**Powered hip walking assist for hikers**

**Who and why**
- An outdoor brand wants a wearable hip assist for adults who hike or walk far and tire on climbs.
- It is worn at the waist, helps both thighs forward and back, and travels in a bag until the climb starts.

**Assistance**
- 22 N m peak at each hip.
- Pushes of 8 N m for a quarter of every stride, on long climbs.
- Follows a leg swinging at 600 degrees/s.
- Assists from 25 degrees behind upright to 100 degrees forward. The leg can step 30 degrees outward.

**Fit and carrying**
- 2.5 kg ready to wear, battery included.
- Hip width adjusts by at least 60 mm, by hand.
- Fits thighs 420 to 510 mm round.
- No wider than 600 mm at its widest setting, standing.
- Folds into a space of 500 x 320 x 150 mm.

**Power**
- 14.4 V nominal battery, under 100 Wh for air travel, swapped without tools.
- Charges through a standard USB-C port.

**Safety and environment**
- One press removes the drive from both hips at once.
- With power off or lost, the legs move freely.
- Outer surfaces at most 48 °C.
- IP54: rain, dust and sweat.

**Volume and making**
- 10,000 a year, made under contract.
- The maker builds small electromechanical goods and has a sewing room.
- It has no autoclave and does no hand-laid composites.
- Assembly is by hand. There is no large alignment fixture for the frame.

**Design reasoning**

**From hip torque to thigh push**

I put the pivot that pushes the thigh 270 mm below the hip axis and 94 mm ahead of it, a radius of 286 mm. At 22 N m the thigh then feels 22 / 0.286 = 77 N. A plate of 118 x 72 mm spreads that to about 9 kPa, where a strap 38 mm wide would press nearly twice as hard. The same 77 N must also pull the thigh back, so the plate needs a cuff behind it.

The first choice is where the motors sit. Motors at the back with cables would keep the hips slim. On a pulley as large as the drum I have in mind, 38 mm in radius, the cable carries 22 / 0.038 = 580 N, each hip needs two cables, and they have to follow every width setting. I put a motor at each hip instead.

**A flat drum**

The motor gives 1 N m peak and 0.36 N m steady. One 5:1 planetary stage would give only about 5 N m. Two give 25:1, and at 90% efficiency that is 1 x 25 x 0.9 = 22.5 N m peak and 8.1 N m steady, as long as the drum can shed the motor's heat. Gears wholly beside the motor would make each hip about 10 mm deeper, so the first stage and part of the second sit inside the stator, in one ring gear whose barrel is 41 mm across. The drum is 76 mm in diameter and 44 mm deep, over the cover's wells.

The teeth are module 0.5, with 18 on the sun, 27 on the planets and 72 on the ring. At peak, each of the three output pins sits 11.25 mm from the axis and takes 22 / (3 x 0.01125) = 650 N. The second stage is therefore 8 mm wide against 4 for the first, and runs on needle cages. Suns and planets are hobbed in 16MnCr5 and case-hardened only 0.12 mm deep, so that such small teeth keep a tough core. A crossed roller bearing of 40 x 51 x 5 carries the leg's tilting load in 5 mm of depth. There is no brake and the gears can be driven backward, so an unpowered leg moves.

Housing and cover are A380 die castings, machined at seats and threads. The output arm carries the leg's outward stop, too much for a casting, so it is forged in 7075-T6 and milled at its fork and seats. The leg stops against a block on the housing at 200 degrees forward and 100 back. The drive itself gives torque only from -30 to 120 degrees.

**A frame that changes width but does not twist**

The frame passes behind the wearer. One clamped round tube of 20 mm would need 22 / 0.010 = 2,200 N of friction at its surface. At a coefficient of 0.15 that is nearly 15 kN of clamping, too much for a hand lever. I use two 12 mm tubes a side, one above the other, with flats that slide in flatted bores. Shape carries the torque, and the lock only has to hold the width.

The hip tubes are titanium grade 2 with a 2 mm wall, about 0.28 kg for all four against 0.49 kg in steel. Aluminium would be lighter still, but a third less stiff. The cross tubes are 15 mm 6061 extrusions, broached, hard anodised and sealed with PTFE. Each side slides 35 mm in steps of 5, and 73 mm of the lower tube is still engaged at the widest. A cam lever drops a tooth into a notch and squeezes a rubber pad between the tubes, which takes up their play.

**Legs that push, step aside and fold**

The lever curves forward and inward from the drum to the front of the thigh. Its tip is 96 mm inboard of its hinge, so the push also twists it by about 7 N m. The maker can't lay up a carbon tube. A milled aluminium lever would come from a block over 100 x 90 x 240 mm, 20,000 times a year. I mould it in PA6-GF30 as an open channel with crossed ribs. It is 26 mm wide at the root and 22 at the tip, and deepens from 12 mm at the root to 16.5 at the bend. A milled 7075 fitting takes the hinge load at its top, with a 36 mm tang bonded and pinned inside.

The hinge is a 6 mm pin in two flanged polymer bushes. It opens 45 degrees outward for stepping and 92 inward for packing, once the leg is swung 45 degrees forward. The thigh plate tilts 20 degrees each way on a 4 mm pin. A lace dial takes up 89 mm of the cuff strap while it is worn. A tail with hook tape takes up another 115 mm beforehand, because thighs from 420 to 510 mm would use up all the dial's travel and leave none to tighten with. A clasp opens the cuff.

The belt's side wings hinge on brackets above the drums, so they fold too. Fabric, webbing and foam are die-cut and sewn. The cushions are moulded foam and come off for washing.

**Power and the stop**

At 3.6 V a cell, 14.4 V means four in series. Four 5 Ah cells of the 21700 size hold 72 Wh; a second string would make 144 Wh and break the air limit. The pack snaps over the lower cross tube and latches below. Its charger sits behind the USB-C port.

The high-side switch that feeds both drives is held on through the button's normally closed contact. A press or a loose plug therefore cuts both hips at once, and a latch keeps them off until the next press.

Each side's power pair and data pair run inside the lower tubes. A coil 7.6 mm across, in a bore of 8, stretches by 40 mm for the slide's 35. Slit rubber grommets hold the leads at both ends.

**Putting it together**

The gears go into the housing from the inner side, then stator, rotor and a guard that keeps leads off the rotor. Each hip tube slides into the frame by itself, and the drum is bonded on both ends as they stand. The frame is its own jig, so no fixture is needed. The lumbar housing, belt and legs follow. For service, six screws open each drum, and its leads have slack enough to lift the cover with every plug in. At the back, the pads peel off to reach the lower lumbar screws and those of the belt's back panel, which covers the upper ones.

**Check against the brief**

- **Peak torque, 22 N m:** not shown yet. The 22.5 assumes 90% efficiency, and below 22 / 25 = 88% the drive misses, so the gears have to be measured. I estimate 187 MPa in the lower cross tube at its cable holes. 6061-T6 yields at about 275, but bears only about 97 over very many reversals. The tube needs a thicker wall, as the harness leaves no room for much smaller holes, and then goes on the test rig. So does the moulded lever, whose stress in damp PA6 I still have to work out.
- **8 N m for a quarter of each stride:** to be tested. It averages 4 N m rms, and I estimate the sealed drum can shed the heat of about 4, so there is no reserve. On a long climb the drive may have to lower its torque, which would miss the brief, so the drum needs more cooling area, such as ribs round its housing.
- **48 °C:** the drive lowers its torque only at that housing temperature, and the drum can still warm a little after it. The threshold has to be set lower; to be tested.
- **600 degrees/s:** to be tested. The motor turns at 262 rad/s. A winding that gives 1 N m at 22 A would need about 12 V there, all that an empty pack has. Mine has a tenth fewer turns, of thicker wire: it needs 12 x 0.9 = 10.8 V, but takes 22 / 0.9 = 24 A at peak, and the drive boards are specified for that. The 1.2 V left must also cover the losses, so the winding has to be tried on an empty pack. Peak torque on both hips at that speed needs 461 W before losses, and the pack gives 30 A x 14.4 V = 432 W, so the two won't be had together. The buyer has to say whether any stride needs both.
- **Assisted range and side step:** met, -30 to 120 degrees and 45 outward. At the outward stop, 50 N at the cuff puts 50 x 220 / 7.9 = 1,400 N on a small ledge. I estimate up to 150 MPa in the arm there. Cast A380 would be close to its yield of about 160, and if the ledge breaks, the loose leg can trip the wearer. Forged 7075-T6 is dearer but yields at about 500, which takes 50 x 500 / 150 = 167 N at the cuff. A stumble may pull harder, and that load has yet to be worked out.
- **2.5 kg:** missed. My estimate is 2.85 kg. No single piece can give up 350 g, and magnesium castings with smaller cells would save only about 200. Does the buyer accept 2.85 kg, or prefer about 2.65, at a higher price and with less climbing per charge?
- **Hip width:** met, 70 mm of adjustment.
- **Overall width:** met, 529 mm at the widest, measured over the cuff dials.
- **Thighs:** met by geometry, about 365 to 568 mm.
- **Folded size:** to be tested. The rigid pieces pack to about 456 x 282 x 135 mm, but cuffs and cushions must be squashed in among them.
- **Battery:** met, 14.4 V, 72 Wh, no tools, USB-C.
- **Stop:** met only while the high-side switch is sound. If it fails shorted, a press no longer cuts the drives, so the main board needs a second switch in series.
- **Free legs:** to be tested. Nothing locks them, but the wearer has to turn the gears and the motor.
- **IP54:** to be tested. Gaskets, a lip seal under the arm and a foam ring round the battery contacts are there for it.

**Still too heavy**

The model that follows has the aluminium castings and 5 Ah cells of the 2.85 kg version, not the lighter ones. The buyer's answers on weight and on peak torque at full speed hold up its release, and so do the cross tube, the strength of lever and arm, the drum's heat, the stop's second switch and the winding's trial on an empty pack.

design.py (build123d, millimetres) builds the pieces and their assembly, and ends with product, the parts list, where each made piece names the folder of its shop programs. Its other words: bodies: what moves as one, the first standing still; joins: how the copies of a body hold; joints: a tree, each at 0 in the pose drawn; stops: copies that meet at the end of a range; couples: gears, screws, belts and cables; cables: drawn only; order: each copy with the way it comes from, and how far; show: about six seconds of the product at work; stands: false if it is held, hung or bolted down; slings: cloth or cord fast to two bodies; bends: pressed aside as the other moves; limbs: a latch, tab or flap that bends as part of its piece; yearly: how many are made in a year; spec: the ratings, loads, sizes and flows of such a product; drives: what moves each axis; tools: tool points with their payload. Part 1 of 4:

FILE: design.py
"""Hip walking-assist exoskeleton. x: the wearer's left, y: backward, z: up."""

import functools
import math
from collections import namedtuple

from build123d import *


# A band of cloth in plan: legs are straights (a length) and arcs (radius, degrees to the left); the thickness lies to the left
Run = namedtuple("Run", "start heading legs thick")
# A side-entry connector: the middle of its legs on the board, and from there the distances to its mating face, its nose's end and its two anchor pins
Connector = namedtuple("Connector", "at ways pitch width face nose anchor")


def polar(radius, angle):
    return radius * math.cos(math.radians(angle)), radius * math.sin(math.radians(angle))


def ring_of(radius, count, first=0):
    return [polar(radius, first + 360 * k / count) for k in range(count)]


def course(run, shift=0):
    """The edges of a band's face in plan, shifted to the left."""
    at, heading, edges = Vector(run.start) + Vector(polar(shift, run.heading + 90)), run.heading, []
    for leg in run.legs:
        if isinstance(leg, tuple):
            side = math.copysign(1, leg[1])
            radius = leg[0] - side * shift
            centre = at + Vector(polar(radius, heading + 90 * side))
            edges.append(Edge.make_three_point_arc(*(centre + Vector(polar(radius, heading - 90 * side + leg[1] * f)) for f in (0, 0.5, 1))))
            heading += leg[1]
        else:
            edges.append(Edge.make_line(at, at + Vector(polar(leg, heading))))
        at = edges[-1] @ 1
    return edges


# ---- Skeleton
WIDTH = 450
HIP_Z = 320
TILT = 34  # the frame's plane rises backward from the hip axis
REACH = 148  # hip axis to the lower cross tube
HINGE_DROP = 50  # hip axis to the lever hinge
CUFF_X, CUFF_Y, CUFF_DROP = 123, 10, 270
PLATE_PIN = 104  # cuff axis to the plate's pin
SLIDE_TRAVEL, TICK_PITCH, TICK_DEPTH = 35, 5, 0.25  # the width setting, a side, and its scale
HIP_RANGE = [-100, 200]
DRAFT, CAST_DRAFT, LEAD_IN, HOLE_LEAD_IN = 1, 2, 0.5, 0.3
WALL_LEAN = math.tan(math.radians(DRAFT))

# ---- Drum: z runs outward from the inner cover, x toward the socket
DRUM_R, DRUM_T = 38, 40
DRUM_X = WIDTH / 2 - DRUM_T
DRUM_Z0, DRUM_Z1 = 8, 33.6
BORE_R, ROTOR_BORE_R, BORE_FLOOR = 34.5, 34, 28
CROSS_ID, CROSS_OD, CROSS_Z, CROSS_B = 40, 51, 29.5, 5  # crossed roller bearing
BEARING_BOND = 0.015  # the film of retaining compound round a bonded outer ring
CROSS_SEAT_R = CROSS_OD / 2 + BEARING_BOND  # a bonded fit: a press would pinch its thin rings
LIP_R, LIP_OUT_R, LIP_Z, LIP_SLOPE = 23.3, 27.4, 35.7, 22
SOCKET_Z, SOCKET_FLOOR, SOCKET_MOUTH = 18.5, 44, 62
SOCKET_ROWS = [(20, -29, 29, 20), (33, -18, 27, 19), (43, -13, 26.4, 18.4), (52, -10, 25.5, 18.2), (SOCKET_MOUTH, -9, 25, 18)]  # x, y0, y1, thickness
SOCKET_BORE, LEAD_HOLE_D, LEAD_HOLE_L = 12.2, 9.5, 6
HIP_STOP_REACH, HIP_STOP_Z = 41.5, 33.3
SET_SCREW_X = 54
CHAMBER_X, CHAMBER_W, CHAMBER_Z, CHAMBER_WALL = 42, 15, 25.4, 2.5  # the leads pass the rotor here
READER_X, READER_L, READER_W, READER_Z = 27.5, 6.5, 9, 32.3
READER_WINDOW, READER_GAP = (5.2, 5.6), 0.4
PAD_Y, PAD_X0, PAD_SEAT_X, PAD_X1, PAD_W = 35, 10, 16, 36, 8.4
SOCKET_POCKET = [(36.9, 10.4, 1), (41.8, 10.4, 1), (41.8, 22, 1.5), (30, 23.4, 1)]  # cores out the socket's root
PAD_SCREWS, PAD_THREAD, COVER_THREAD = (22, 31), 6, 5
COVER_SCREWS, COVER_SCREW, COVER_PITCH, COVER_HOLE = ring_of(36.2, 6, 30), 1.6, 0.35, 1.8
RING_SCREWS = ring_of(28.7, 6, 30)
RING_DOWEL, RING_DOWEL_DEPTH = polar(28.7, 180), 3.5
COVER_WALL, COVER_FLANGE, COVER_FLOOR_R, COVER_DISH_R, COVER_FLOOR_Z, COVER_BUMP_Z = 1.6, 1.8, 32.7, 33.7, -2, 1.5
COVER_RIBS, COVER_RIB = range(40, 340, 20), (5.6, 1.6)
COVER_SPIGOT_R, COVER_SPIGOT, DRUM_GASKET_T, DRUM_GASKET_GAP = BORE_R - 0.1, 1.3, 1, 0.8
COVER_Z = DRUM_Z0 - DRUM_GASKET_GAP
GUARD_T, GUARD_R, GUARD_CONE_R, GUARD_HUB_R, GUARD_HUB_Z, GUARD_TAB_W = 1, 32.4, 11.3, 6.2, 4.4, 6
GUARD_WALL_T, GUARD_WALL_Z, GUARD_WALL_DEPTH = 1.1, 23.1, 3.3
GUARD_TOP = DRUM_Z0 + COVER_SPIGOT
GUARD_Z = GUARD_TOP - GUARD_T
DRIVE_BOARD_D, DRIVE_BOARD_Z, DRIVE_BOARD_T = 61, 1, 1.2
DRIVE_BOARD_SCREWS, DRIVE_BOSS_D = [polar(27.4, angle) for angle in (36, 180, -36)], 5
THERMAL_PAD_X, THERMAL_PAD_W = 12, 25  # under the transistors
SUPPLY_PLUG = Connector((12, -22.3), 2, 5, 10, 13.1, 7.1, (10, 5.5))  # Amass XT30PW
MOTOR_PLUG = Connector((12, 21.3), 3, 3.5, 11.5, 8.1, 14.1, (5, 6.5))  # Amass MR30PW
PLUG_H, PLUG_FROM, PLUG_TO, PLUG_CUP, PLUG_SHROUD = 5.2, 4.1, 19.5, 3, 0.6
LEG_D, LEG_L, LEG_HOLE_D, ANCHOR_D, ANCHOR_HOLE_D = 1.6, 3, 1.9, 0.8, 1
SOLDER_WELL, SOLDER_WELL_Z, SOLDER_WELL_WALL = [(0, 13, 2), (15, 13, 2), (15, 29.5, 6), (0, 29.5, 1.5)], -2.5, 1.4  # the cover stays 3.5 below the board at the sockets' legs
BUS_PLUG_AT, SENSOR_PLUG_AT = (-17.4, 12.6), (-17.8, -12.6)  # side entry, 3 high, open toward the chamber

# ---- Motor and two-stage planetary gear, 25:1; teeth, needles and thrust faces take 1.5 g of PAO lithium gear grease, NLGI 1
MODULE, PRESSURE, BACKLASH = 0.5, 20, 0.04
SUN_TEETH, PLANET_TEETH, RING_TEETH = 18, 27, 72
STAGE = 1 + RING_TEETH / SUN_TEETH
ORBIT = MODULE * (SUN_TEETH + PLANET_TEETH) / 2
FIRST_Z, FIRST_B, FIRST_PIN, FIRST_BORE = 13.2, 4, 4, 8
SECOND_Z, SECOND_B, SECOND_PIN, SECOND_BORE = 20.2, 8, 5, 8.02  # an h5 pin in an F6 bore: the needles have 0.013 to 0.027 of play
CARRIER_Z, CARRIER_T, CARRIER_LOBE_R, CARRIER_HUB_R = 17.3, 2.6, 4.5, 10
THRUST_ID, THRUST_OD, THRUST_T, THRUST_WASHER_D, PLANET_CHAMFER, NEEDLE_D = 10.2, 33, 0.2, 10, 0.3, 1.5
SUN_BORE = 4.2
RING_OD, RING_Z0, RING_FLANGE_D, RING_FLANGE_T, RING_RELIEF_R = 41, 11.6, 63, 1.6, 23
RING_SHOULDER_R, STATOR_KEY_AT, STATOR_KEY_D, STATOR_KEY_DEPTH = 21.6, (-22.1, 0), 3, 1.5
INPUT_D, INPUT_T, INPUT_HUB_D, INPUT_LIP_D = 38.5, 1.3, 15, 10.8
INPUT_BEARING, INPUT_BEARING_Z = (6, 12, 3), 9.4
TAIL_BEARING, TAIL_LIP_D = (4, 8, 3), 7
INPUT_SEAT_R = INPUT_BEARING[1] / 2 + BEARING_BOND  # a bonded fit: this bearing locates the rotor both ways, also when its seat is warm
TAIL_SEAT_R = (TAIL_BEARING[1] - 0.008) / 2  # a light press fit
SHAFT_Z0, SHAFT_COLLAR_D, PRESS = 5.8, 7.4, 0.03
MAGNET_D, MAGNET_T, BUSH_PLAY = 6, 2, 0.04
OUTPUT_Z, OUTPUT_FLANGE_D = 28.5, 43.4
OUTPUT_SCREWS = ring_of(15, 6)
OUTPUT_DOWELS = [polar(15, 30), polar(15, 150)]
OUTPUT_PINS = ring_of(ORBIT, 3, 90)
STATOR_OD, STATOR_Z, STACK, SLOTS, POLES, END_TURNS = 60, 14, 8, 24, 28, 2
ROTOR_OD, ROTOR_IRON_D, ROTOR_ID, ROTOR_Z0, ROTOR_Z1 = 67, 64, 60.6, 11.1, 22.5
BELL_WEB, BELL_HUB_R, BELL_DISH_R, BELL_END_Z, BELL_HUB_Z, BELL_SPIGOT = 1.1, 4.3, 8.2, 4.3, 9.1, 2.2

# ---- Output arm and lever hinge: z as in the drum, y up
ARM_Z0, ARM_EDGE_Z, ARM_BEVEL = 34, 37, 5.5
ARM_RECESS_R, ARM_RECESS_Z = 36.7, 36.3
ENCODER_ID, ENCODER_OD, ENCODER_T = 56, 66, 2
SEAL_R, SEAL_W, SEAL_Z, SEAL_LIP_R, SEAL_LIP_T, SEAL_LIP_Z = 33.1, 1.4, 35.4, 35.6, 1.2, DRUM_Z1 - 0.4
PILOT_R, PILOT_W, GROOVE_Z = ENCODER_ID / 2 - 0.02, 0.9, 35.5  # one milled groove centres the ring by its bore and the seal by its outside
CAP_D, CAP_T = 60, 0.8  # a thin cap leaves the web of the arm under it thick
FORK_W, FORK_GAP, FORK_ROOT, FORK_SLOT_END, FORK_SLOT_R, FORK_STEP, LUG_R = 28, 12, 40, 39.5, 1, 0.6, 6
LEDGE_END, LEDGE_DROP, LEDGE_R, BEAK_TOP = 43.6, 2, 0.5, 8  # the outward stop: the tongue's beak lands flat on a ledge between the lugs
FORK_HEEL_R, FORK_HEEL_H = 38.4, 5  # its sides meet the hip's stop
HUB_FACE_R, SINK_D = 22.7, 6.9
HINGE_PIN = 6
FLANGED_BUSH_BORE, FLANGED_BUSH_OD, FLANGED_BUSH_L, FLANGED_BUSH_FLANGE, FLANGED_BUSH_T, FLANGED_BUSH_CH = 6, 8, 8, 12, 1, 0.5  # ISO 3547 flanged bush
HINGE_OUT, HINGE_IN = 45, 92  # inward, the leg folds across the frame for packing
FOLDING_HIP = 45  # swung forward so far, the folding leg passes the lumbar housing and the buckle
TONGUE_W, TONGUE_R, SHOULDER_DROP, BAND_H, BAND_R = 9.8, 5, 6.2, 6, 3
TANG_W, TANG_T, TANG_L, TANG_CHAMFER, TANG_EDGE_R, TANG_ROOT_R = 16, 5, 36, 1, 2, 1
TANG_PIN_D, TANG_PIN_L, TANG_PIN_DROP = 2.5, 22, 42

# ---- Lever: for the left, from its hinge pin
LEVER_W, LEVER_T = 26, 12
LEVER_TOP = SHOULDER_DROP + BAND_H
LEVER_TIP_W, LEVER_TIP_T, LEVER_NOSE, PIN_OFFSET = 22, 15, 4, 3
LEVER_ROWS = [(0, LEVER_T, 3.2), (45, 15, 3.8), (110, 16.5, 4), (170, 16.5, 4), (235, LEVER_TIP_T, 3.4), (280, LEVER_TIP_T, 2.6), (335, LEVER_TIP_T, 2.6)]  # length from its top, depth, wall
PLATE_PIN_AT = (CUFF_X - DRUM_X - ARM_Z0, CUFF_Y - PLATE_PIN, HINGE_DROP - CUFF_DROP)
LEVER_LINE = [(0, 0, -LEVER_TOP), (0, 0, -38), (0, -2, -60), (0, -8, -81), (-1, -18, -99), (-4, -31, -115), (-9, -47, -129), (-19, -64, -139), (-36, -79, -148),
              (-61, -90, -157), (-82, -95, -167), (-94, -97, -184), *[(PLATE_PIN_AT[0], PLATE_PIN_AT[1] - PIN_OFFSET, z) for z in (-204, -230, -254)]]
LEVER_SKEW = 12  # the mould opens outward and a little forward
LEVER_PULL = Vector(polar(1, -LEVER_SKEW))
LATTICE_FROM, LATTICE_CELLS, LATTICE_PITCH, RIB_T, RIB_ANGLE, SOCKET_CELL_DEPTH = 16, 13, 12, 1.8, 42, 0.8
TIP_PULL, TIP_CELLS, FLARE_RUN = Vector(polar(1, -90 - LEVER_SKEW)), 8, 60
PLATE_PIN_D = 4

# ---- Thigh plate and cuff: about the cuff's axis; angles from the front toward the outside
STRAP_T, STRAP_W, CUFF_STRAP_W = 1.2, 38, 38
CUFF_R = 93  # inside of the strap, outside of the plate; the soft cuff is drawn as a true circle
PLATE_T, PLATE_W, PLATE_H, PLATE_END_H = 2.5, 118, 72, 62
CHEEK_X, CHEEK_W, CHEEK_WALL, BRIDGE_H = 11.4, 10, 2.6, 37.4
CHEEK_ROWS = [(-37, 8.4, 5.2), (-20, 13.2, 1.2), (0, 15.3, 0), (20, 13.2, 1.2), (37, 8.4, 5.2)]  # along the plate, height above it, flare; they rise to the pin
CHEEK_BLEND = 4
VENT_X0, VENT_X1, VENT_W, VENT_PITCH, VENT_SLOPE, VENT_COUNT = 26, 42, 2, 5.3, 35, 11
HOOK_W, HOOK_T, HOOK_WINDOW, HOOK_BARB_AT, HOOK_SNAP = 23, 3, 27, 3.5, 0.3
HOOK_LAND, HOOK_LAND_X, HOOK_LAND_H = (15, 44), 50.3, 0.8  # the plate is thicker round the hook's root
STRAP_SLOT_X, STRAP_SLOT_W, STRAP_SLOT_H = 49.5, 7, 44
THIGH_PAD_T, THIGH_PAD_W, THIGH_PAD_H, THIGH_PAD_CORNER = 4, 132, 100, 23
BAND_FROM, BAND_TO, CUFF_BAND_H, LINER_T, BAND_COVER_T, BAND_CORNER = 51, 200, 66, 1.5, 1, 8
SLEEVE_T, HOOK_TAPE_T, HOOK_TAPE_TURN = 3, 0.5, 20  # the sleeve takes the strap doubled, with its hook tape
BINDING_T, BINDING_W = 0.5, 5
CLASP_STRAP_END, STRAP_END, LACE_GUIDE, STRAP_TAKE_UP, SPOOL_D = 66, 150, 4, 55, 18
CLASP_ANGLE, CLASP_R, CLASP_L, CLASP_W, CLASP_T, CLASP_BOW = 38, 95.8, 26, 47, 4, 12
CLASP_EYE_END, CLASP_SLOT = 1.4, (5, 7.5)  # from the clasp's middle
CLASP_BAR, CLASP_WRAP_R = (CLASP_T - CLASP_L) / 2, CLASP_T / 2 + STRAP_T + 0.1
DIAL_ANGLE, DIAL_D = 75, 28


def cuff_run(radius, first, last, thick):
    """An arc round the thigh, its outside at this radius."""
    return Run(polar(radius, first - 90), first, [(radius, last - first)], thick)


def cuff_strap_run():
    """From the sleeve to the plate, round the plate's bar, and back along its own inside, which is faced with loop.
    The tail is the coarse setting: drawn on and laid down again, it takes up to 115 off the girth"""
    run = cuff_run(CUFF_R + STRAP_T, STRAP_END, 323.7, STRAP_T)
    run.legs.extend([2, (PLATE_T / 2 + STRAP_T + 0.05, 180)])
    fold, ease, flat, radius = course(run)[-1], 20, 2, CUFF_R - HOOK_TAPE_T - STRAP_T
    beside = abs((fold @ 1).cross(fold % 1).Z) - ease
    ahead = math.sqrt((radius - ease) ** 2 + flat ** 2 - beside ** 2)
    turn = math.degrees(math.atan2(ahead, beside) + math.atan2(flat, radius - ease))
    run.legs.extend([ahead - (fold @ 1).dot(fold % 1), (ease, -turn), flat, (radius, -HOOK_TAPE_TURN)])
    return run


THIGH_PAD = cuff_run(CUFF_R - PLATE_T, -60, 60, THIGH_PAD_T)
CUFF_LINER = cuff_run(CUFF_R + STRAP_T - SLEEVE_T, BAND_FROM, BAND_TO, LINER_T)
CUFF_EDGING = cuff_run(CUFF_R + STRAP_T, BAND_FROM, BAND_TO, SLEEVE_T)
CUFF_COVER = cuff_run(CUFF_R + STRAP_T + BAND_COVER_T, BAND_FROM, BAND_TO, BAND_COVER_T)
CLASP_STRAP = Run(polar(CUFF_R, CLASP_STRAP_END - 90), CLASP_STRAP_END + 180, [(CUFF_R, CLASP_ANGLE + 6.8 - CLASP_STRAP_END), 2, (CLASP_WRAP_R, 180), 1.8, (CLASP_WRAP_R, 40), 5.8], STRAP_T)
CUFF_STRAP = cuff_strap_run()
TAIL_END = Vector(0, -1).get_signed_angle(course(CUFF_STRAP)[-1] @ 1, Vector(0, 0, 1))
HOOK_TAPE = cuff_run(CUFF_R, TAIL_END, TAIL_END + HOOK_TAPE_TURN, HOOK_TAPE_T)

# ---- Rear frame: in its plane, y backward from the hip axis, z square to it
TUBE_D, TUBE_WALL, TUBE_PITCH, TUBE_BEND_R = 12, 2, 16, 66
TUBE_FLATS, TUBE_FLAT_R = 10, 1  # the flats pass the hip torque to the cross tubes along all their overlap
TUBE_X = DRUM_X + SOCKET_Z
TUBE_BEND_X = TUBE_X - TUBE_BEND_R
LOWER_END_X, UPPER_END_X = 18, 2
CROSS_TUBE_D, CROSS_TUBE_HALF = 15, 126
KEY_D, KEY_FLATS = 12.3, 10.2  # the cross tubes' broached bore; coated, it leaves 0.25 on the round and 0.15 on the flats
CABLE_HOLE_X, CABLE_HOLE_D, ROOF_HOLE_D = 10, 6, 8  # in the lower cross tube and the lumbar housing
SUPPLY_D, BUS_D, PHASE_D = 2.4, 1.6, 1.6  # over the insulation; the supply is fine-stranded 1.5 mm2 in thin-wall TPE-E, as in coiled cords
HARNESS = {"plus": (SUPPLY_D, SUPPLY_D / 2, 90), "minus": (SUPPLY_D, SUPPLY_D / 2, -90), "bus": (BUS_D, BUS_D, 180)}  # diameter, radius and angle in the bundle
COIL_FROM, COIL_R, COIL_PITCH, COIL_TURNS, COIL_RUN_IN = 43, 2.6, 22.5, 9.25, 20  # its slack in the lower hip tube
GROMMET_STEP, GROMMET_L, GROMMET_CUP, GROMMET_FLANGE, GROMMET_T, GROMMET_SLIT = 6.2, 7.7, 5.8, 9.2, 1.2, 0.5
GROMMET_GRIP, GROMMET_SQUEEZE = 2.7, 0.2
COLLAR_WALL, GLUE_GAP, SEAT_BRIDGE = 2, 0.05, 6
SADDLE_X, SADDLE_L, SADDLE_LEG_T, SADDLE_LEG_W, SADDLE_LEG_H = 84, 14, 4, 16, 61
SADDLE_SCREWS = [(4, -27.5), (4, -54.5)]  # from the lower cross tube
SLEEVE_BORE, SLEEVE_D, SLEEVE_L = 4.3, 6, 6  # round each saddle screw: it bears the shear and the screw's pull
LOCK_X, LOCK_L, LOCK_END_WALL, LOCK_BORE = 124, 24, 2, 12.8
LOCK_W, LOCK_RIB_W, LOCK_PIN_X = 7.8, 7.4, 12
LOCK_PIN_D, LOCK_PIN_L, LOCK_WINDOW = 3, 14, (4.8, 13.6)
LOCK_PAD_FOOT, LOCK_PAD_TOP, LOCK_PAD_W, LOCK_SHOE_L, LOCK_SHOE_T, LOCK_SHOE_R = 1.1, 7.6, 8.2, 17.6, 0.4, 0.5
CAM_R, CAM_LIFT, CAM_NOSE_R, CAM_PAST, CAM_FLANK = 3.8, 4.3, 1.3, 40, 28  # its nose squeezes the pad by 0.6 when shut and 1.6 at dead centre
LOCK_HANDLE = [(2.6, 1, 0), (-1.6, 7, 4), (-1.7, 15, 10), (3, 27, 1), (0.4, 28, 1), (-4.55, 16, 4), (-4.55, 12.6, 0.5), (-5.7, 11, 0), (-5.7, 4.8, 0), (-3.7, 4.4, 0.5), (-3.7, 0, 0)]
NOTCH_W, TOOTH_W, TOOTH_L, GROOVE_DEPTH = 2.5, 2.2, 6, 1  # the lever's tooth drops into a notch at each tick
STOP_X, STOP_SCREW, STOP_GROOVE_W, STOP_PAD_W = 131, 3, 3.2, 7
LOW_TUBE_Y, LOW_TUBE_Z = polar(REACH, TILT)

# ---- Lumbar housing and battery: z runs forward from each one's back, y up
BOX_W, BOX_H, BOX_R, BOX_WALL, BOX_BACK_Y, BOX_RISE = 164, 74, 9, 2, 141, 34
BOX_DEPTH, FRONT_DEPTH, BOSS_STEP, BOSS_KEY = 26, 17, 17, 1
GASKET_T, GASKET_GAP, GASKET_W, GASKET_STOP_D = 1.5, 1, 3.2, 4.8
BOX_SCREWS = [(x, y) for x in (-58, 58) for y in (-27.5, 27.5)]
MAIN_BOARD, MAIN_BOARD_Z, MAIN_BOARD_T, MAIN_BOARD_Y = (104, 48), 8, 1.6, -9
MAIN_BOARD_SCREWS = [(x, y) for x in (-48, 48) for y in (-20, 20)]
BATTERY_PLUG_AT, HIP_PLUG_AT, CAN_PLUG_AT, BUTTON_PLUG_AT = (30, 17), (22, -12.3), (36, -17), (-44, 4)  # on the main board
BATTERY_PLUG_PITCH, BATTERY_PLUG_H, HIP_PLUG_PITCH, HIP_HEADER_H, HIP_PLUG_H, SIGNAL_PLUG_H = 5, 12, 5.7, 14.8, 24.3, 7  # XT30, Mega-Fit and JST GH, mated
HIP_PLUG_PEGS, HIP_PLUG_PEG_D = [(-6.17, -6.03), (6.17, -6.03)], 3  # Mega-Fit 76829
BONDED_SEAL_ID, BONDED_SEAL_OD, BONDED_SEAL_T, BONDED_SEAL_WEB, BONDED_SEAL_LIP = 4.5, 7, 1, 5.4, 0.15  # M4 bonded seal
BUTTON_AT, BUTTON_D, BUTTON_H, BUTTON_THREAD, BUTTON_DEPTH = (-20.5, 14), 12, 7.5, 12, 18
PLUG_AT, PLUG_SIZE, BLADE_REACH = (36, 29), (22, 6), 5.5
CONTACT_GASKET_W, CONTACT_GASKET_T = 3.5, 3
GUIDE_X, GUIDE_D, GUIDE_L, GUIDE_CONE, GUIDE_SINK, GUIDE_SLOT = 77, 4, 13, 2.5, 1, 1.2
PACK_STOP_X, PACK_STOP = 70, (1.4, 44)
LATCH_W, LATCH_T, LATCH_GAP, LATCH_HOOK, LATCH_NOSE, LATCH_PLAY, STAPLE_T = 14, 1.7, 2.5, 1.3, 3.5, 0.2, 2.5
PACK_GRIP = (4, 20)
PACK_W, PACK_H, PACK_R, PACK_WALL, PACK_DEPTH, PACK_LID_T, PACK_GAP = 180, 58, 6, 1.8, 24, 2, 2
PACK_RISE = BOX_RISE + (BOX_H - PACK_H) / 2
PACK_BACK_Y = BOX_BACK_Y + PACK_GAP + PACK_LID_T + PACK_DEPTH
CELL_D, CELL_L, CELL_ROWS, CELL_GAP = 21.2, 70.5, (-15.6, 6), 0.4  # 21700 cells
CELL_BUTTON_D, CELL_RING_T, CELL_TAB, CELL_TAB_OFFSET, CELL_FUSE_T = 10, 0.3, (8, 14), 3, 1.2
BARRIER_OVERHANG, BARRIER_H, BARRIER_RISE, BARRIER_T = 1.8, 10.5, 1.4, 0.4
CRADLES_X = (-55, -16, 16, 55)
USB_AT, USB_SIZE = (-30, 22.5), (9.4, 3.6)  # USB-C receptacle
PACK_CLIP_X, PACK_CLIP_W, PACK_CLIP_T, PACK_CLIP_SCREW, PACK_EAR, PACK_EAR_R = 66, 17, 1.8, 32, 19, 6.5
INSERT_D, INSERT_L = 4, 4
PACK_CLIP_WRAP = 125  # degrees that its lower lip reaches round the tube
BACK_PAD, BACK_PAD_RISE, BACK_PAD_T, CHEVRON_H, CHEVRON_PITCH, CHEVRON_T = (160, 50), 21, 1.6, 4, 8, 1.4

# ---- Belt: heights from the hip axis
PLINTH_H, PANEL_PLATE, PANEL_PLATE_R, PANEL_PLATE_T, PANEL_PLATE_AT, PANEL_SCREW_PITCH = 1.5, (32, 20), 4, 1.5, (27, 58), 18
PANEL_SCREWS = [(side * PANEL_PLATE_AT[0] + way * PANEL_SCREW_PITCH / 2, PANEL_PLATE_AT[1]) for side in (1, -1) for way in (1, -1)]
PANEL_HOLE_D, PANEL_INSERT_D, PANEL_INSERT_L = 4.5, 5, 8
BELT_Y = BOX_BACK_Y - BOX_DEPTH - GASKET_GAP - FRONT_DEPTH - PLINTH_H  # the back of the back panel
PANEL_T, PANEL_Z0, PANEL_Z1, PANEL_CORNER = 3, 43, 116, 18
SIDE_BAND_T, SIDE_BAND_Z0, SIDE_BAND_Z1, SIDE_BAND_X = 1.5, 52, 107, 46
WING_R, WING_X, WING_Y, WING_T, STIFFENER_T, OVERLAY_T, PATCH_T = 260, 176, -22, 3, 1.2, 2, 1.5
WING_OUTLINE = [(-105, 99, 14), (-105, 36, 20), (-48, 33, 8), (-19, -49, 16), (20, -49, 16), (35, -15, 30), (37, 40, 10), (46, 52, 12), (46, 110, 20), (-20, 109, 200)]  # y, z, corner
STIFFENER_OUTLINE = [(-84, 95, 3), (-84, 46, 3), (-46, 40, 8), (-16, -38, 12), (17, -38, 12), (24, -10, 30), (24, 100, 3)]
OVERLAY_OUTLINE = [(-91, 44, 3), (-46, 37, 14), (-17, -36, 5), (-8, -34, 3), (-23, 34, 24), (40, 102, 1), (32, 104, 1), (-22, 82, 100), (-93, 66, 16)]
PATCH_OUTLINE = [(-102, 93, 2), (-102, 47, 2), (-93, 45, 0.5), (-94, 67, 17), (-35, 80.5, 1), (-37, 91, 3)]
HIP_CUSHION_OUTLINE = [(-99, 95, 12), (-99, 42, 12), (-46, 36, 10), (-27, 2, 14), (10, 2, 14), (30, 20, 16), (32, 104, 14)]
HIP_CUSHION_FACE = [(-82, 89, 9), (-82, 50, 9), (-48, 38, 10), (-21, 14, 10), (4, 14, 10), (15, 26, 10), (12, 99, 10)]
HIP_CUSHION_X = 148
CUSHION_PADS, CUSHION_Z0, CUSHION_Z1, CUSHION_T, CUSHION_BASE = [(-114, -63), (-45, -9), (9, 45), (63, 114)], 45, 107, 14, 5
CUSHION_VENTS = [(79, 24), (57, 6)]  # height of the middle, length
FRONT_Y, FRONT_RISE, BUCKLE_BAR_X, BUCKLE_BAR_T, TAIL_L = -149, 67, 27, 2.4, 70
TAB_FROM, TAB_L, TAB_T, TAB_HOLE_D, HEM_L = 82, 60, 2.4, 21, 18
TAB_RING_D, TAB_RING_T = 36, 1
KEEPER_X, KEEPER_L, KEEPER_PLAY, KEEPER_TO_BEND = 62, 10, 0.4, 35
CLIP_W, CLIP_WALL, CLIP_DROP, CLIP_TOP, CLIP_EYE, CLIP_REACH, CLIP_DROOP = 24, 2, 6, 2.6, 3, 16, 35
BACK_CLIP_X, WING_CLIP_Y, CLIP_PLAY = 65, -16, 0.25
BRACKET_T = 4.5
LUG_WALL, LUG_FLANGE_D, LUG_FLANGE_T, LUG_RIM_W, LUG_RIM_T, LUG_WINDOW = 1.7, 50, 3.2, 6, 1.3, (21.4, 9.2)
FOLD_AT, FOLD_X0, FOLD_X1, FOLD_R, FOLD_EAR, FOLD_PIN_D = (PAD_Y + BRACKET_T / 2, -2), 12, 32, 3.5, 3.5, 3  # in the drum's frame: y and z, then the barrel's ends


def wing_run(layer, thick):
    """An arc along the left hip; layer: how far its outside stands out from the wing's base."""
    x, y = polar(WING_R + layer, -24)
    return Run((WING_X - WING_R + x, WING_Y + y), 66, [(WING_R + layer, 46)], thick)


def off_wing(y, layer):
    """The place and the heading, backward, of the wing's layer at y."""
    angle = math.degrees(math.asin((y - WING_Y) / (WING_R + layer)))
    return WING_X - WING_R + polar(WING_R + layer, angle)[0], 90 + angle


def side_band_run():
    x, heading = off_wing(25, SIDE_BAND_T)
    dx, dy = polar(15, heading + 1.5)
    turn = 180 - heading - 1.5
    radius = (BELT_Y + SIDE_BAND_T - 25 - dy) / (1 - math.cos(math.radians(turn)))
    return Run((x, 25), heading + 1.5, [15, (radius, turn), x + dx - radius * math.sin(math.radians(turn)) - SIDE_BAND_X], SIDE_BAND_T)


def front_strap_run():
    """From the wing forward, round the buckle's bar and back."""
    x, heading = off_wing(-88, 0)
    dx, dy = polar(-14, heading - 1.5)
    turn = heading - 1.5
    radius = (-88 + dy - FRONT_Y) / (1 - math.cos(math.radians(turn)))
    straight = x + dx - radius * math.sin(math.radians(turn)) - BUCKLE_BAR_X
    return Run((x, -88), turn + 180, [14, (radius, -turn), straight, (STRAP_T + BUCKLE_BAR_T / 2, 180), TAIL_L], STRAP_T)


WING_BASE, WING_STIFFENER = wing_run(0, WING_T), wing_run(STIFFENER_T, STIFFENER_T)
WING_OVERLAY, WING_PATCH = wing_run(STIFFENER_T + OVERLAY_T, OVERLAY_T), wing_run(STIFFENER_T + PATCH_T, PATCH_T)
SIDE_BAND, FRONT_STRAP = side_band_run(), front_strap_run()
PANEL_FLAT, PANEL_R, PANEL_TURN = SIDE_BAND_X + SIDE_BAND.legs[2], SIDE_BAND.legs[1][0] - SIDE_BAND_T, 22
BACK_PANEL = Run((PANEL_FLAT + polar(PANEL_R, 90 - PANEL_TURN)[0], BELT_Y - PANEL_R + polar(PANEL_R, 90 - PANEL_TURN)[1]), 180 - PANEL_TURN,
                 [(PANEL_R, PANEL_TURN), 2 * PANEL_FLAT, (PANEL_R, PANEL_TURN)], PANEL_T)
TAB_FLAT, TAB_R = BUCKLE_BAR_X + FRONT_STRAP.legs[2] - TAB_FROM, FRONT_STRAP.legs[1][0] + STRAP_T + TAB_T
STRAP_TAB = Run((TAB_FROM, FRONT_Y - STRAP_T - TAB_T), 0, [TAB_FLAT, (TAB_R, math.degrees((TAB_L - TAB_FLAT) / TAB_R))], TAB_T)
TAB_RING = Run((TAB_FROM + TAB_FLAT, STRAP_TAB.start[1] - TAB_RING_T), 0, [(TAB_R + TAB_RING_T, STRAP_TAB.legs[1][1])], TAB_RING_T)
STRAP_HEM = Run((BUCKLE_BAR_X + TAIL_L - HEM_L, FRONT_Y - 3 * STRAP_T - TAB_T), 0, [HEM_L], STRAP_T)


# ---- Helpers
def strip(run, z=0):
    """A band's section in plan, at height z."""
    near, far = course(run), course(run, run.thick)
    face = Face(Wire([*near, *far, Edge.make_line(near[0] @ 0, far[0] @ 0), Edge.make_line(near[-1] @ 1, far[-1] @ 1)]))
    return Pos(0, 0, z) * (face if face.normal_at().Z > 0 else -face)


def cut_corners(part, run):
    """The short edges through a band's thickness."""
    return part.edges().filter_by(lambda edge: edge.geom_type == GeomType.LINE and abs(edge.length - run.thick) < 1e-3)


def outline(corners):
    """A polygon of (x, y, corner radius)."""
    points, arcs, edges = [Vector(x, y) for x, y, _ in corners], [], []
    for before, point, after, (_, _, radius) in zip(points[-1:] + points, points, points[1:] + points[:1], corners):
        a, b = (before - point).normalized(), (after - point).normalized()
        half = math.radians(a.get_angle(b)) / 2
        arcs.append([point + a * radius / math.tan(half), point + (a + b).normalized() * radius * (1 / math.sin(half) - 1), point + b * radius / math.tan(half)])
    for last, arc in zip(arcs[-1:] + arcs, arcs):
        edges.append(Edge.make_line(last[2], arc[0]))
        if (arc[0] - arc[2]).length > 1e-6:
            edges.append(Edge.make_three_point_arc(*arc))
    face = Face(Wire(edges))
    return face if face.normal_at().Z > 0 else -face


def section(points):
    """Half the section of a round piece, from (radius, z)."""
    return Face(Wire.make_polygon([(r, 0, z) for r, z in points]))


def grown(face, by):
    return Face(face.outer_wire().offset_2d(by, Kind.INTERSECTION)) if by else face


def drafted(face, z0, z1, draft=DRAFT):
    """A sketch drawn from z0 to z1, narrowing as it goes; a negative draft widens it."""
    far = grown(face, -abs(z1 - z0) * math.tan(math.radians(draft)))
    return Solid.make_loft([Pos(0, 0, z0) * face.outer_wire(), Pos(0, 0, z1) * far.outer_wire()], ruled=True)


def post(at, d, z0, z1, draft=DRAFT):
    """A round boss or core pin, d across at z0, narrowing toward z1."""
    way = Plane((*at, z0), z_dir=(0, 0, z1 - z0))
    return Solid.make_cone(d / 2, d / 2 - abs(z1 - z0) * math.tan(math.radians(draft)), abs(z1 - z0), way)


def rounded_box(size, radius, at=(0, 0)):
    return outline([(at[0] + i * size[0] / 2, at[1] + j * size[1] / 2, radius) for i, j in ((-1, -1), (1, -1), (1, 1), (-1, 1))])


def drilled(at, way, d, depth, point=True):
    """A hole to its full depth, with the drill's point below."""
    tip = d / 2 / math.tan(math.radians(59)) if point else 0
    return Plane(at, z_dir=way) * Solid.revolve(section([(0, -0.01), (d / 2, -0.01), (d / 2, depth), (0, depth + tip)]), 360, Axis.Z)


def lead_in(at, way, d, size=HOLE_LEAD_IN):
    """The countersink at the mouth of a hole."""
    return Plane(at, z_dir=way) * Solid.revolve(section([(0, -size), (d / 2 + 2 * size, -size), (0, d / 2 + size)]), 360, Axis.Z)


def tapped(at, way, d, pitch, depth):
    """A blind thread, its core hole two pitches deeper."""
    return [drilled(at, way, d, depth, point=False), drilled(at, way, d - pitch, depth + 2 * pitch)]


def gear(count, thinner=BACKLASH, addendum=1, dedendum=1.25, round_root=0.2):
    """Involute spur teeth, the first on +x."""
    pitch = MODULE * count / 2
    base, tip, root = pitch * math.cos(math.radians(PRESSURE)), pitch + addendum * MODULE, pitch - dedendum * MODULE

    def involute(radius):
        angle = math.acos(min(base / radius, 1))
        return math.tan(angle) - angle

    def flank(radius, side, turn):
        return polar(radius, turn + side * math.degrees((math.pi * MODULE / 2 - thinner) / (2 * pitch) + involute(pitch) - involute(radius)))

    heel, edges = root + round_root, []
    foot = max(base, heel)
    for k in range(count):
        turn, step = 360 * k / count, 360 / count
        for side in (-1, 1):
            edges.append(Edge.make_three_point_arc(*(flank(r, side, turn) for r in (foot, (foot + tip) / 2, tip))))
            if foot > heel:
                edges.append(Edge.make_line(flank(heel, side, turn), flank(foot, side, turn)))
        edges.append(Edge.make_three_point_arc(flank(tip, -1, turn), polar(tip, turn), flank(tip, 1, turn)))
        edges.append(Edge.make_three_point_arc(flank(heel, 1, turn), polar(root, turn + step / 2), flank(heel, -1, turn + step)))
    face = Face(Wire(edges))
    return face if face.normal_at().Z > 0 else -face


def panel(run, shape, facing=Plane.YZ):
    """A curved layer: its outline, seen square to facing, laid on the arc and thickened inward."""
    sheet = Face.extrude(Pos(0, 0, -HIP_Z / 2) * course(run)[0], (0, 0, HIP_Z))
    face = (sheet & Solid.extrude(facing * shape, facing.z_dir * WIDTH)).faces()[0]
    with BuildPart() as layer:
        add(Solid.thicken(face, -run.thick, normal_override=facing.z_dir))
    return layer.part


def other_side(part, plane=Plane.YZ):
    with BuildPart() as twin:
        add(mirror(part, plane, mode=Mode.PRIVATE))
    return twin.part


UP, DOWN = (0, 0, 1), (0, 0, -1)
FROM_BASE = (Align.CENTER, Align.CENTER, Align.MIN)


# ---- Drum
def chamber(grow=0):
    return rounded_box((2 * (CHAMBER_X + grow - READER_X), CHAMBER_W + 2 * grow), 2 + grow, (READER_X, 0))


def hip_stop():
    """A block on the socket's root; the fork's sides meet its flanks at the two ends of the range."""
    half = (360 - HIP_RANGE[1] + HIP_RANGE[0]) / 2
    apex = (FORK_W / 2 - (ARM_Z0 - HIP_STOP_Z) * math.tan(math.radians(CAST_DRAFT))) / math.sin(math.radians(half))
    wedge = outline([(x, side * (x - apex) * math.tan(math.radians(half)), 0.5) for x, side in ((DRUM_R - 2, -1), (HIP_STOP_REACH, -1), (HIP_STOP_REACH, 1), (DRUM_R - 2, 1))])
    return Rot(0, 0, half - HIP_RANGE[0] - 90 - TILT) * drafted(wedge, HIP_STOP_Z, CHAMBER_Z + 1, -CAST_DRAFT)


READER_AT = (READER_X + READER_L / 2, 0)


@functools.cache
def housing_casting():
    """The outside of the left drum housing, with the pockets that stay as cast."""
    with BuildPart() as casting:
        for end in (DRUM_Z0, DRUM_Z1):
            add(post((0, 0), 2 * DRUM_R, SOCKET_Z, end))
            add(drafted(rounded_box((PAD_X1 - PAD_X0, 20), 3, ((PAD_X0 + PAD_X1) / 2, PAD_Y - 9.5)), SOCKET_Z, SOCKET_Z + math.copysign(PAD_W / 2, end - SOCKET_Z), CAST_DRAFT))
        add(post((0, 0), 2 * LIP_OUT_R, DRUM_Z1, LIP_Z, LIP_SLOPE))
        for x, y0, y1, thick in SOCKET_ROWS:  # the socket flows out of the drum
            with BuildSketch(Plane.YZ.offset(x)):
                with Locations(((y0 + y1) / 2, SOCKET_Z)):
                    SlotOverall(y1 - y0, thick)
        loft()
        add(drafted(chamber(CHAMBER_WALL + 0.4), SOCKET_Z, DRUM_Z0, CAST_DRAFT))
        add(hip_stop())
        add([drafted(pocket, DRUM_Z0, CHAMBER_Z, DRAFT + 0.5) for pocket in (chamber(), outline(SOCKET_POCKET))], mode=Mode.SUBTRACT)
        add(drafted(rounded_box((READER_L, READER_W), 1.5, READER_AT), BORE_FLOOR - 1.5, READER_Z, CAST_DRAFT + 1), mode=Mode.SUBTRACT)
        add(drafted(rounded_box(READER_WINDOW, 1, READER_AT), READER_Z, DRUM_Z1, -CAST_DRAFT), mode=Mode.SUBTRACT)
    return casting.part


HOUSING_BORE = [(BORE_R + 0.3, DRUM_Z0), (BORE_R, DRUM_Z0 + 0.3), (BORE_R, GUARD_TOP), (ROTOR_BORE_R, GUARD_TOP), (ROTOR_BORE_R, BORE_FLOOR), (CROSS_SEAT_R + 0.3, BORE_FLOOR),
                (CROSS_SEAT_R, BORE_FLOOR + 0.3), (CROSS_SEAT_R, CROSS_Z + CROSS_B), (LIP_R, CROSS_Z + CROSS_B), (LIP_R, LIP_Z)]


@functools.cache
def make_left_housing():
    with BuildPart() as housing:
        add(housing_casting())
        revolve(section([(0, DRUM_Z0), *HOUSING_BORE, (0, LIP_Z)]), Axis.Z, mode=Mode.SUBTRACT)
        with Locations((DRUM_R, PAD_Y + 1, SOCKET_Z)):  # the seat of the wing bracket
            Box(2 * (DRUM_R - PAD_SEAT_X), 2, DRUM_T, mode=Mode.SUBTRACT)
        for y in (0, TUBE_PITCH):
            add(drilled((SOCKET_MOUTH, y, SOCKET_Z), (-1, 0, 0), SOCKET_BORE, SOCKET_MOUTH - SOCKET_FLOOR, point=False), mode=Mode.SUBTRACT)
            add(lead_in((SOCKET_MOUTH, y, SOCKET_Z), (-1, 0, 0), SOCKET_BORE, LEAD_IN), mode=Mode.SUBTRACT)
            add(drilled((SET_SCREW_X, y, DRUM_Z0), UP, 3, SOCKET_Z - DRUM_Z0), mode=Mode.SUBTRACT)
        add(drilled((SOCKET_FLOOR, 0, SOCKET_Z), (-1, 0, 0), LEAD_HOLE_D, LEAD_HOLE_L, point=False), mode=Mode.SUBTRACT)
        for x in PAD_SCREWS:
            add(tapped((x, PAD_Y, SOCKET_Z), (0, -1, 0), 3, 0.5, PAD_THREAD), mode=Mode.SUBTRACT)
        for at in COVER_SCREWS:
            add(tapped((*at, DRUM_Z0), UP, COVER_SCREW, COVER_PITCH, COVER_THREAD), mode=Mode.SUBTRACT)
        add([drilled((*at, BORE_FLOOR), UP, 2.5, 8) for at in RING_SCREWS], mode=Mode.SUBTRACT)
        add(drilled((*RING_DOWEL, BORE_FLOOR), UP, 2.98, RING_DOWEL_DEPTH), mode=Mode.SUBTRACT)
    return housing.part


def make_right_housing():
    return other_side(make_left_housing(), Plane.XZ)


def guard_tabs(width):
    """One at each cover screw."""
    return [Rot(0, 0, math.degrees(math.atan2(y, x))) * rounded_box((6, width), 0, (GUARD_R + 1, 0)) for x, y in COVER_SCREWS]


def inner_cover_casting():
    flange, floor = COVER_Z - COVER_FLANGE, COVER_FLOOR_Z + COVER_WALL
    wells = [outline([(x, side * y, r) for x, y, r in SOLDER_WELL]) for side in (1, -1)]
    with BuildPart() as cover:
        add(post((0, 0), 2 * DRUM_R + 0.4, COVER_Z, flange, CAST_DRAFT))
        add(drafted(chamber(CHAMBER_WALL), COVER_Z, COVER_BUMP_Z, CAST_DRAFT))
        revolve(section([(0, COVER_FLOOR_Z), (COVER_FLOOR_R - 1, COVER_FLOOR_Z), (COVER_FLOOR_R, COVER_FLOOR_Z + 1), (COVER_DISH_R, flange), (0, flange)]), Axis.Z)
        add([Rot(0, 0, angle) * drafted(rounded_box(COVER_RIB, 0, (DRUM_R - 0.3 - COVER_RIB[0] / 2, 0)), flange, 0, CAST_DRAFT) for angle in COVER_RIBS])
        add([drafted(grown(well, SOLDER_WELL_WALL), floor, SOLDER_WELL_Z - SOLDER_WELL_WALL, CAST_DRAFT) for well in wells])
        add([drafted(well, DRIVE_BOARD_Z, SOLDER_WELL_Z, CAST_DRAFT) for well in wells], mode=Mode.SUBTRACT)
        add(post((0, 0), 2 * COVER_SPIGOT_R, COVER_Z, GUARD_TOP, CAST_DRAFT))
        add([drafted(notch, GUARD_Z, GUARD_TOP, -5) for notch in guard_tabs(GUARD_TAB_W + 0.4)], mode=Mode.SUBTRACT)
        revolve(Plane.XZ * outline([(0, floor, 0), (COVER_SPIGOT_R - 3, floor, 1), (COVER_SPIGOT_R - 1.7, GUARD_TOP, 0), (0, GUARD_TOP, 0)]), Axis.Z, mode=Mode.SUBTRACT)
        add(drafted(chamber(0.2), GUARD_TOP, COVER_BUMP_Z + COVER_WALL, CAST_DRAFT), mode=Mode.SUBTRACT)  # the leads reach the board here
        add([post(at, DRIVE_BOSS_D, floor, DRIVE_BOARD_Z, 5) for at in DRIVE_BOARD_SCREWS])
    return cover.part


GUARD_DISH = [(GUARD_HUB_R, GUARD_HUB_Z), (GUARD_HUB_R, GUARD_HUB_Z + 0.6), (GUARD_CONE_R, GUARD_TOP)]


def make_rotor_guard():
    """Keeps plugs, leads and their slack off the rotor: a floor over the board, and a wall that shuts the chamber. The cover clamps its tabs on the bore's shoulder."""
    width = CHAMBER_W - 1
    with BuildPart() as guard:
        revolve(section([*GUARD_DISH, (GUARD_R, GUARD_TOP), (GUARD_R, GUARD_Z), (GUARD_CONE_R + 0.3, GUARD_Z), (GUARD_HUB_R + 0.6, GUARD_HUB_Z)]), Axis.Z)
        with BuildSketch(Plane.XY.offset(GUARD_Z)):
            add([*guard_tabs(GUARD_TAB_W), rounded_box((6, width), 0, (GUARD_R + 1, 0))])
            Circle(BORE_R - 0.05, mode=Mode.INTERSECT)
        extrude(amount=GUARD_T)
        with BuildSketch(mode=Mode.PRIVATE) as wall:
            add(rounded_box((2 * GUARD_WALL_DEPTH, width), 0, (ROTOR_BORE_R, 0)))
            add(rounded_box((width, width - 2 * GUARD_WALL_T), 0.5, (ROTOR_BORE_R + GUARD_WALL_T + width / 2, 0)), mode=Mode.SUBTRACT)
            Circle(ROTOR_BORE_R, mode=Mode.SUBTRACT)
        add(drafted(wall.face(), GUARD_Z, GUARD_WALL_Z, 0.6))
    return guard.part


def make_drum_gasket():
    """50 Shore A, at its free thickness."""
    with BuildPart() as gasket:
        with BuildSketch():
            Circle(DRUM_R)
            add(chamber(CHAMBER_WALL))
            Circle(BORE_R, mode=Mode.SUBTRACT)
            add(chamber(), mode=Mode.SUBTRACT)
            with Locations(*COVER_SCREWS):
                Circle(COVER_HOLE / 2, mode=Mode.SUBTRACT)
        extrude(amount=DRUM_GASKET_T)
    return gasket.part


def make_inner_cover():
    with BuildPart() as cover:
        add(inner_cover_casting())
        with Locations(*COVER_SCREWS):
            Hole(COVER_HOLE / 2)
        with Locations(*DRIVE_BOARD_SCREWS):
            Hole(2 / 2)
    return cover.part


def contacts(plug, back=0):
    """The places of a connector's ways, this far from its legs."""
    return [(plug.at[0] - back, plug.at[1] + (k - (plug.ways - 1) / 2) * plug.pitch) for k in range(plug.ways)]


def anchors(plug):
    return [(plug.at[0] - plug.anchor[0], plug.at[1] + side * plug.anchor[1]) for side in (1, -1)]

def make_drive_board():
    with BuildPart() as board:
        with BuildSketch():
            Circle(DRIVE_BOARD_D / 2)
            with Locations(*DRIVE_BOARD_SCREWS):
                Circle(2.2 / 2, mode=Mode.SUBTRACT)
            with Locations(*contacts(SUPPLY_PLUG), *contacts(MOTOR_PLUG)):
                Circle(LEG_HOLE_D / 2, mode=Mode.SUBTRACT)
            with Locations(*anchors(SUPPLY_PLUG), *anchors(MOTOR_PLUG)):
                Circle(ANCHOR_HOLE_D / 2, mode=Mode.SUBTRACT)
        extrude(amount=DRIVE_BOARD_T)
    return board.part


RING_END = CROSS_Z - 1.2
RING_BORE_R = MODULE * (RING_TEETH / 2 - 1)
RING_BACK = [(RING_OD / 2 - 0.4, RING_Z0), (RING_OD / 2, RING_Z0 + 0.4), (RING_OD / 2, STATOR_Z + STACK), (RING_SHOULDER_R, STATOR_Z + STACK),
             (RING_SHOULDER_R, BORE_FLOOR - RING_FLANGE_T), (RING_FLANGE_D / 2, BORE_FLOOR - RING_FLANGE_T)]
RING_FRONT = [(CROSS_OD / 2 - 0.2, CROSS_Z), (CROSS_OD / 2, CROSS_Z - 0.2), (CROSS_OD / 2, BORE_FLOOR), (RING_FLANGE_D / 2, BORE_FLOOR)]
RING_RELIEF = [(RING_RELIEF_R, CROSS_Z), (RING_RELIEF_R, RING_END), (RING_BORE_R, RING_END)]
RING_SEAT = [(INPUT_D / 2 + 0.2, RING_Z0), (INPUT_D / 2, RING_Z0 + 0.2), (INPUT_D / 2, RING_Z0 + INPUT_T), (RING_BORE_R, RING_Z0 + INPUT_T)]


def ring_teeth():
    return gear(RING_TEETH, -BACKLASH, 1.25, 1, 0)


def make_ring_gear():
    """Both stages run in it; its spigot clamps the output bearing. The stator stops on its shoulder, where a notch clocks the leads to the chamber."""
    with BuildPart() as ring:
        revolve(section([*RING_BACK, *RING_FRONT[::-1], *RING_RELIEF, *RING_SEAT[::-1]]), Axis.Z)
        extrude(ring_teeth(), DRUM_T, mode=Mode.SUBTRACT)
        add(drilled((*STATOR_KEY_AT, STATOR_Z + STACK), UP, STATOR_KEY_D, STATOR_KEY_DEPTH, point=False), mode=Mode.SUBTRACT)
        with Locations(*RING_SCREWS):
            Hole(2.7 / 2, DRUM_T)
        with Locations(RING_DOWEL):
            Hole(3 / 2, DRUM_T)
    return ring.part


def planet(width, bore):
    with BuildPart() as wheel:
        Cylinder(MODULE * (PLANET_TEETH / 2 + 1) + PLANET_CHAMFER, width, align=FROM_BASE)
        chamfer(wheel.edges().filter_by(GeomType.CIRCLE), 2 * PLANET_CHAMFER)
        extrude(gear(PLANET_TEETH), width, mode=Mode.INTERSECT)
        Hole(bore / 2)
    return wheel.part


def make_first_planet():
    return planet(FIRST_B, FIRST_BORE)


def make_second_planet():
    return planet(SECOND_B, SECOND_BORE)


def make_thrust_disc():
    """Hard strip on which the ends of planets, bushes and needles run: one on the input plate, one on the first carrier, where it spans the gaps between the lobes."""
    with BuildPart() as disc:
        Cylinder(THRUST_OD / 2, THRUST_T, align=FROM_BASE)
        Hole(THRUST_ID / 2)
    return disc.part


SUN_L = SECOND_Z + SECOND_B - CARRIER_Z


def make_second_sun():
    with BuildPart() as sun:
        extrude(gear(SUN_TEETH), SUN_L)
        Hole(SUN_BORE / 2)
    return sun.part


SHAFT_Z1 = OUTPUT_Z + TAIL_BEARING[2]
SHAFT_SEAT = [(INPUT_BEARING[0] / 2 - 0.3, SHAFT_Z0), (INPUT_BEARING[0] / 2, SHAFT_Z0 + 0.3), (INPUT_BEARING[0] / 2, INPUT_BEARING_Z + INPUT_BEARING[2]),
              (SHAFT_COLLAR_D / 2, INPUT_BEARING_Z + INPUT_BEARING[2]), (SHAFT_COLLAR_D / 2, FIRST_Z)]
SHAFT_TAIL = [(TAIL_BEARING[0] / 2 - 0.3, SHAFT_Z1), (TAIL_BEARING[0] / 2, SHAFT_Z1 - 0.3), (TAIL_BEARING[0] / 2, FIRST_Z + FIRST_B)]


def make_rotor_shaft():
    """The first sun is cut on it; its tail runs through the second sun into the output carrier."""
    with BuildPart() as shaft:
        revolve(section([(0, SHAFT_Z0), *SHAFT_SEAT, (TAIL_BEARING[0] / 2, FIRST_Z), *SHAFT_TAIL[::-1], (0, SHAFT_Z1)]), Axis.Z)
        extrude(Pos(0, 0, FIRST_Z) * gear(SUN_TEETH), FIRST_B)
    return shaft.part


def first_carrier_outline():
    with BuildSketch() as web:
        Circle(CARRIER_HUB_R)
        with Locations(*ring_of(ORBIT, 3)):
            Circle(CARRIER_LOBE_R)
        fillet(web.vertices().filter_by(lambda v: abs(math.hypot(v.X, v.Y) - CARRIER_HUB_R) < 1e-3), 4)
    return web.sketch


def sun_spline():
    """The toothed hole that is bonded on the second sun's teeth."""
    return gear(SUN_TEETH, BACKLASH - 0.04, 1.1, 0.8, 0)


def make_first_carrier():
    with BuildPart() as carrier:
        extrude(first_carrier_outline(), CARRIER_T)
        extrude(sun_spline(), CARRIER_T, mode=Mode.SUBTRACT)
        with Locations(*ring_of(ORBIT, 3)):
            Hole((FIRST_PIN - 0.02) / 2)
    return carrier.part


OUTPUT_TOP = CROSS_Z + CROSS_B - 0.15
OUTPUT_RIM = [(CROSS_ID / 2 - 0.4, OUTPUT_TOP), (CROSS_ID / 2, OUTPUT_TOP - 0.4), (CROSS_ID / 2, CROSS_Z), (OUTPUT_FLANGE_D / 2, CROSS_Z), (OUTPUT_FLANGE_D / 2, OUTPUT_Z)]
TAIL_SEAT = [(TAIL_SEAT_R + 0.3, OUTPUT_Z), (TAIL_SEAT_R, OUTPUT_Z + 0.3), (TAIL_SEAT_R, SHAFT_Z1), (TAIL_LIP_D / 2, SHAFT_Z1)]


def make_output_carrier():
    with BuildPart() as carrier:
        revolve(section([(TAIL_LIP_D / 2, OUTPUT_TOP), *OUTPUT_RIM, *TAIL_SEAT]), Axis.Z)
        with Locations(*OUTPUT_PINS):
            Hole((SECOND_PIN - PRESS) / 2, DRUM_T)
        with Locations(*OUTPUT_SCREWS, *OUTPUT_DOWELS):
            Hole(3 / 2, DRUM_T)
        add([lead_in((*at, OUTPUT_Z), UP, d) for holes, d in ((OUTPUT_PINS, SECOND_PIN), (OUTPUT_DOWELS, 3)) for at in holes], mode=Mode.SUBTRACT)
    return carrier.part


INPUT_TOP = RING_Z0 + INPUT_T
INPUT_RIM = [(INPUT_HUB_D / 2 - 0.3, INPUT_BEARING_Z), (INPUT_HUB_D / 2, INPUT_BEARING_Z + 0.3), (INPUT_HUB_D / 2, RING_Z0), (INPUT_D / 2 - 0.02, RING_Z0), (INPUT_D / 2 - 0.02, INPUT_TOP)]
INPUT_SEAT = [(INPUT_SEAT_R + 0.3, INPUT_BEARING_Z), (INPUT_SEAT_R, INPUT_BEARING_Z + 0.3), (INPUT_SEAT_R, INPUT_BEARING_Z + INPUT_BEARING[2]),
              (INPUT_LIP_D / 2, INPUT_BEARING_Z + INPUT_BEARING[2]), (INPUT_LIP_D / 2, INPUT_TOP)]


def make_input_plate():
    with BuildPart() as plate:
        revolve(section([*INPUT_RIM, *INPUT_SEAT[::-1]]), Axis.Z)
    return plate.part


BELL_TOP, BELL_BORE_R = ROTOR_Z0 + BELL_SPIGOT, (INPUT_BEARING[0] - PRESS) / 2
BELL_BACK = [(BELL_HUB_R, BELL_END_Z), (BELL_DISH_R + 2.8, ROTOR_Z0 - BELL_WEB), (ROTOR_OD / 2, ROTOR_Z0 - BELL_WEB)]
BELL_RIM = [(ROTOR_IRON_D / 2 - 0.32, BELL_TOP), (ROTOR_IRON_D / 2 - 0.02, BELL_TOP - 0.3), (ROTOR_IRON_D / 2 - 0.02, ROTOR_Z0), (ROTOR_OD / 2, ROTOR_Z0)]
BELL_DISH = [(ROTOR_IRON_D / 2 - 1.4, BELL_TOP), (ROTOR_IRON_D / 2 - 1.4, ROTOR_Z0), (BELL_DISH_R + 2, ROTOR_Z0), (BELL_DISH_R, BELL_HUB_Z), (BELL_BORE_R, BELL_HUB_Z)]
BELL_VENTS, BELL_VENT_D = ring_of(21, 6), 12


def make_rotor_bell():
    """Its hub holds the encoder's magnet beyond the shaft's end, so that no steel lies beside the poles."""
    with BuildPart() as bell:
        revolve(section([(BELL_BORE_R, BELL_END_Z), *BELL_BACK, *BELL_RIM[::-1], *BELL_DISH]), Axis.Z)
        add(drilled((0, 0, BELL_END_Z), UP, MAGNET_D + 0.1, SHAFT_Z0 - BELL_END_Z, point=False), mode=Mode.SUBTRACT)
        with Locations(*BELL_VENTS):
            Hole(BELL_VENT_D / 2, DRUM_T)
    return bell.part


def arm_outline(inset, reach):
    """A drop: the drum's circle, drawn out to the fork."""
    radius, half = DRUM_R - inset, FORK_W / 2 - inset / 4
    neck = Vector(half, -HINGE_DROP + LUG_R)
    touch = polar(radius, math.degrees(math.atan2(neck.Y, neck.X) + math.acos(radius / neck.length)))
    with BuildSketch() as drop:
        with BuildLine():
            ThreePointArc(touch, (0, radius), (-touch[0], touch[1]))
            Polyline((-touch[0], touch[1]), (-half, neck.Y), (-half, -reach), (half, -reach), neck, touch)
        make_face()
    return drop.face()


LEDGE_Z = ARM_Z0 - LEDGE_DROP


def fork_slot(end, corner, step):
    return rounded_box((FORK_GAP - 2 * step, HINGE_DROP), corner, (0, -end - HINGE_DROP / 2))
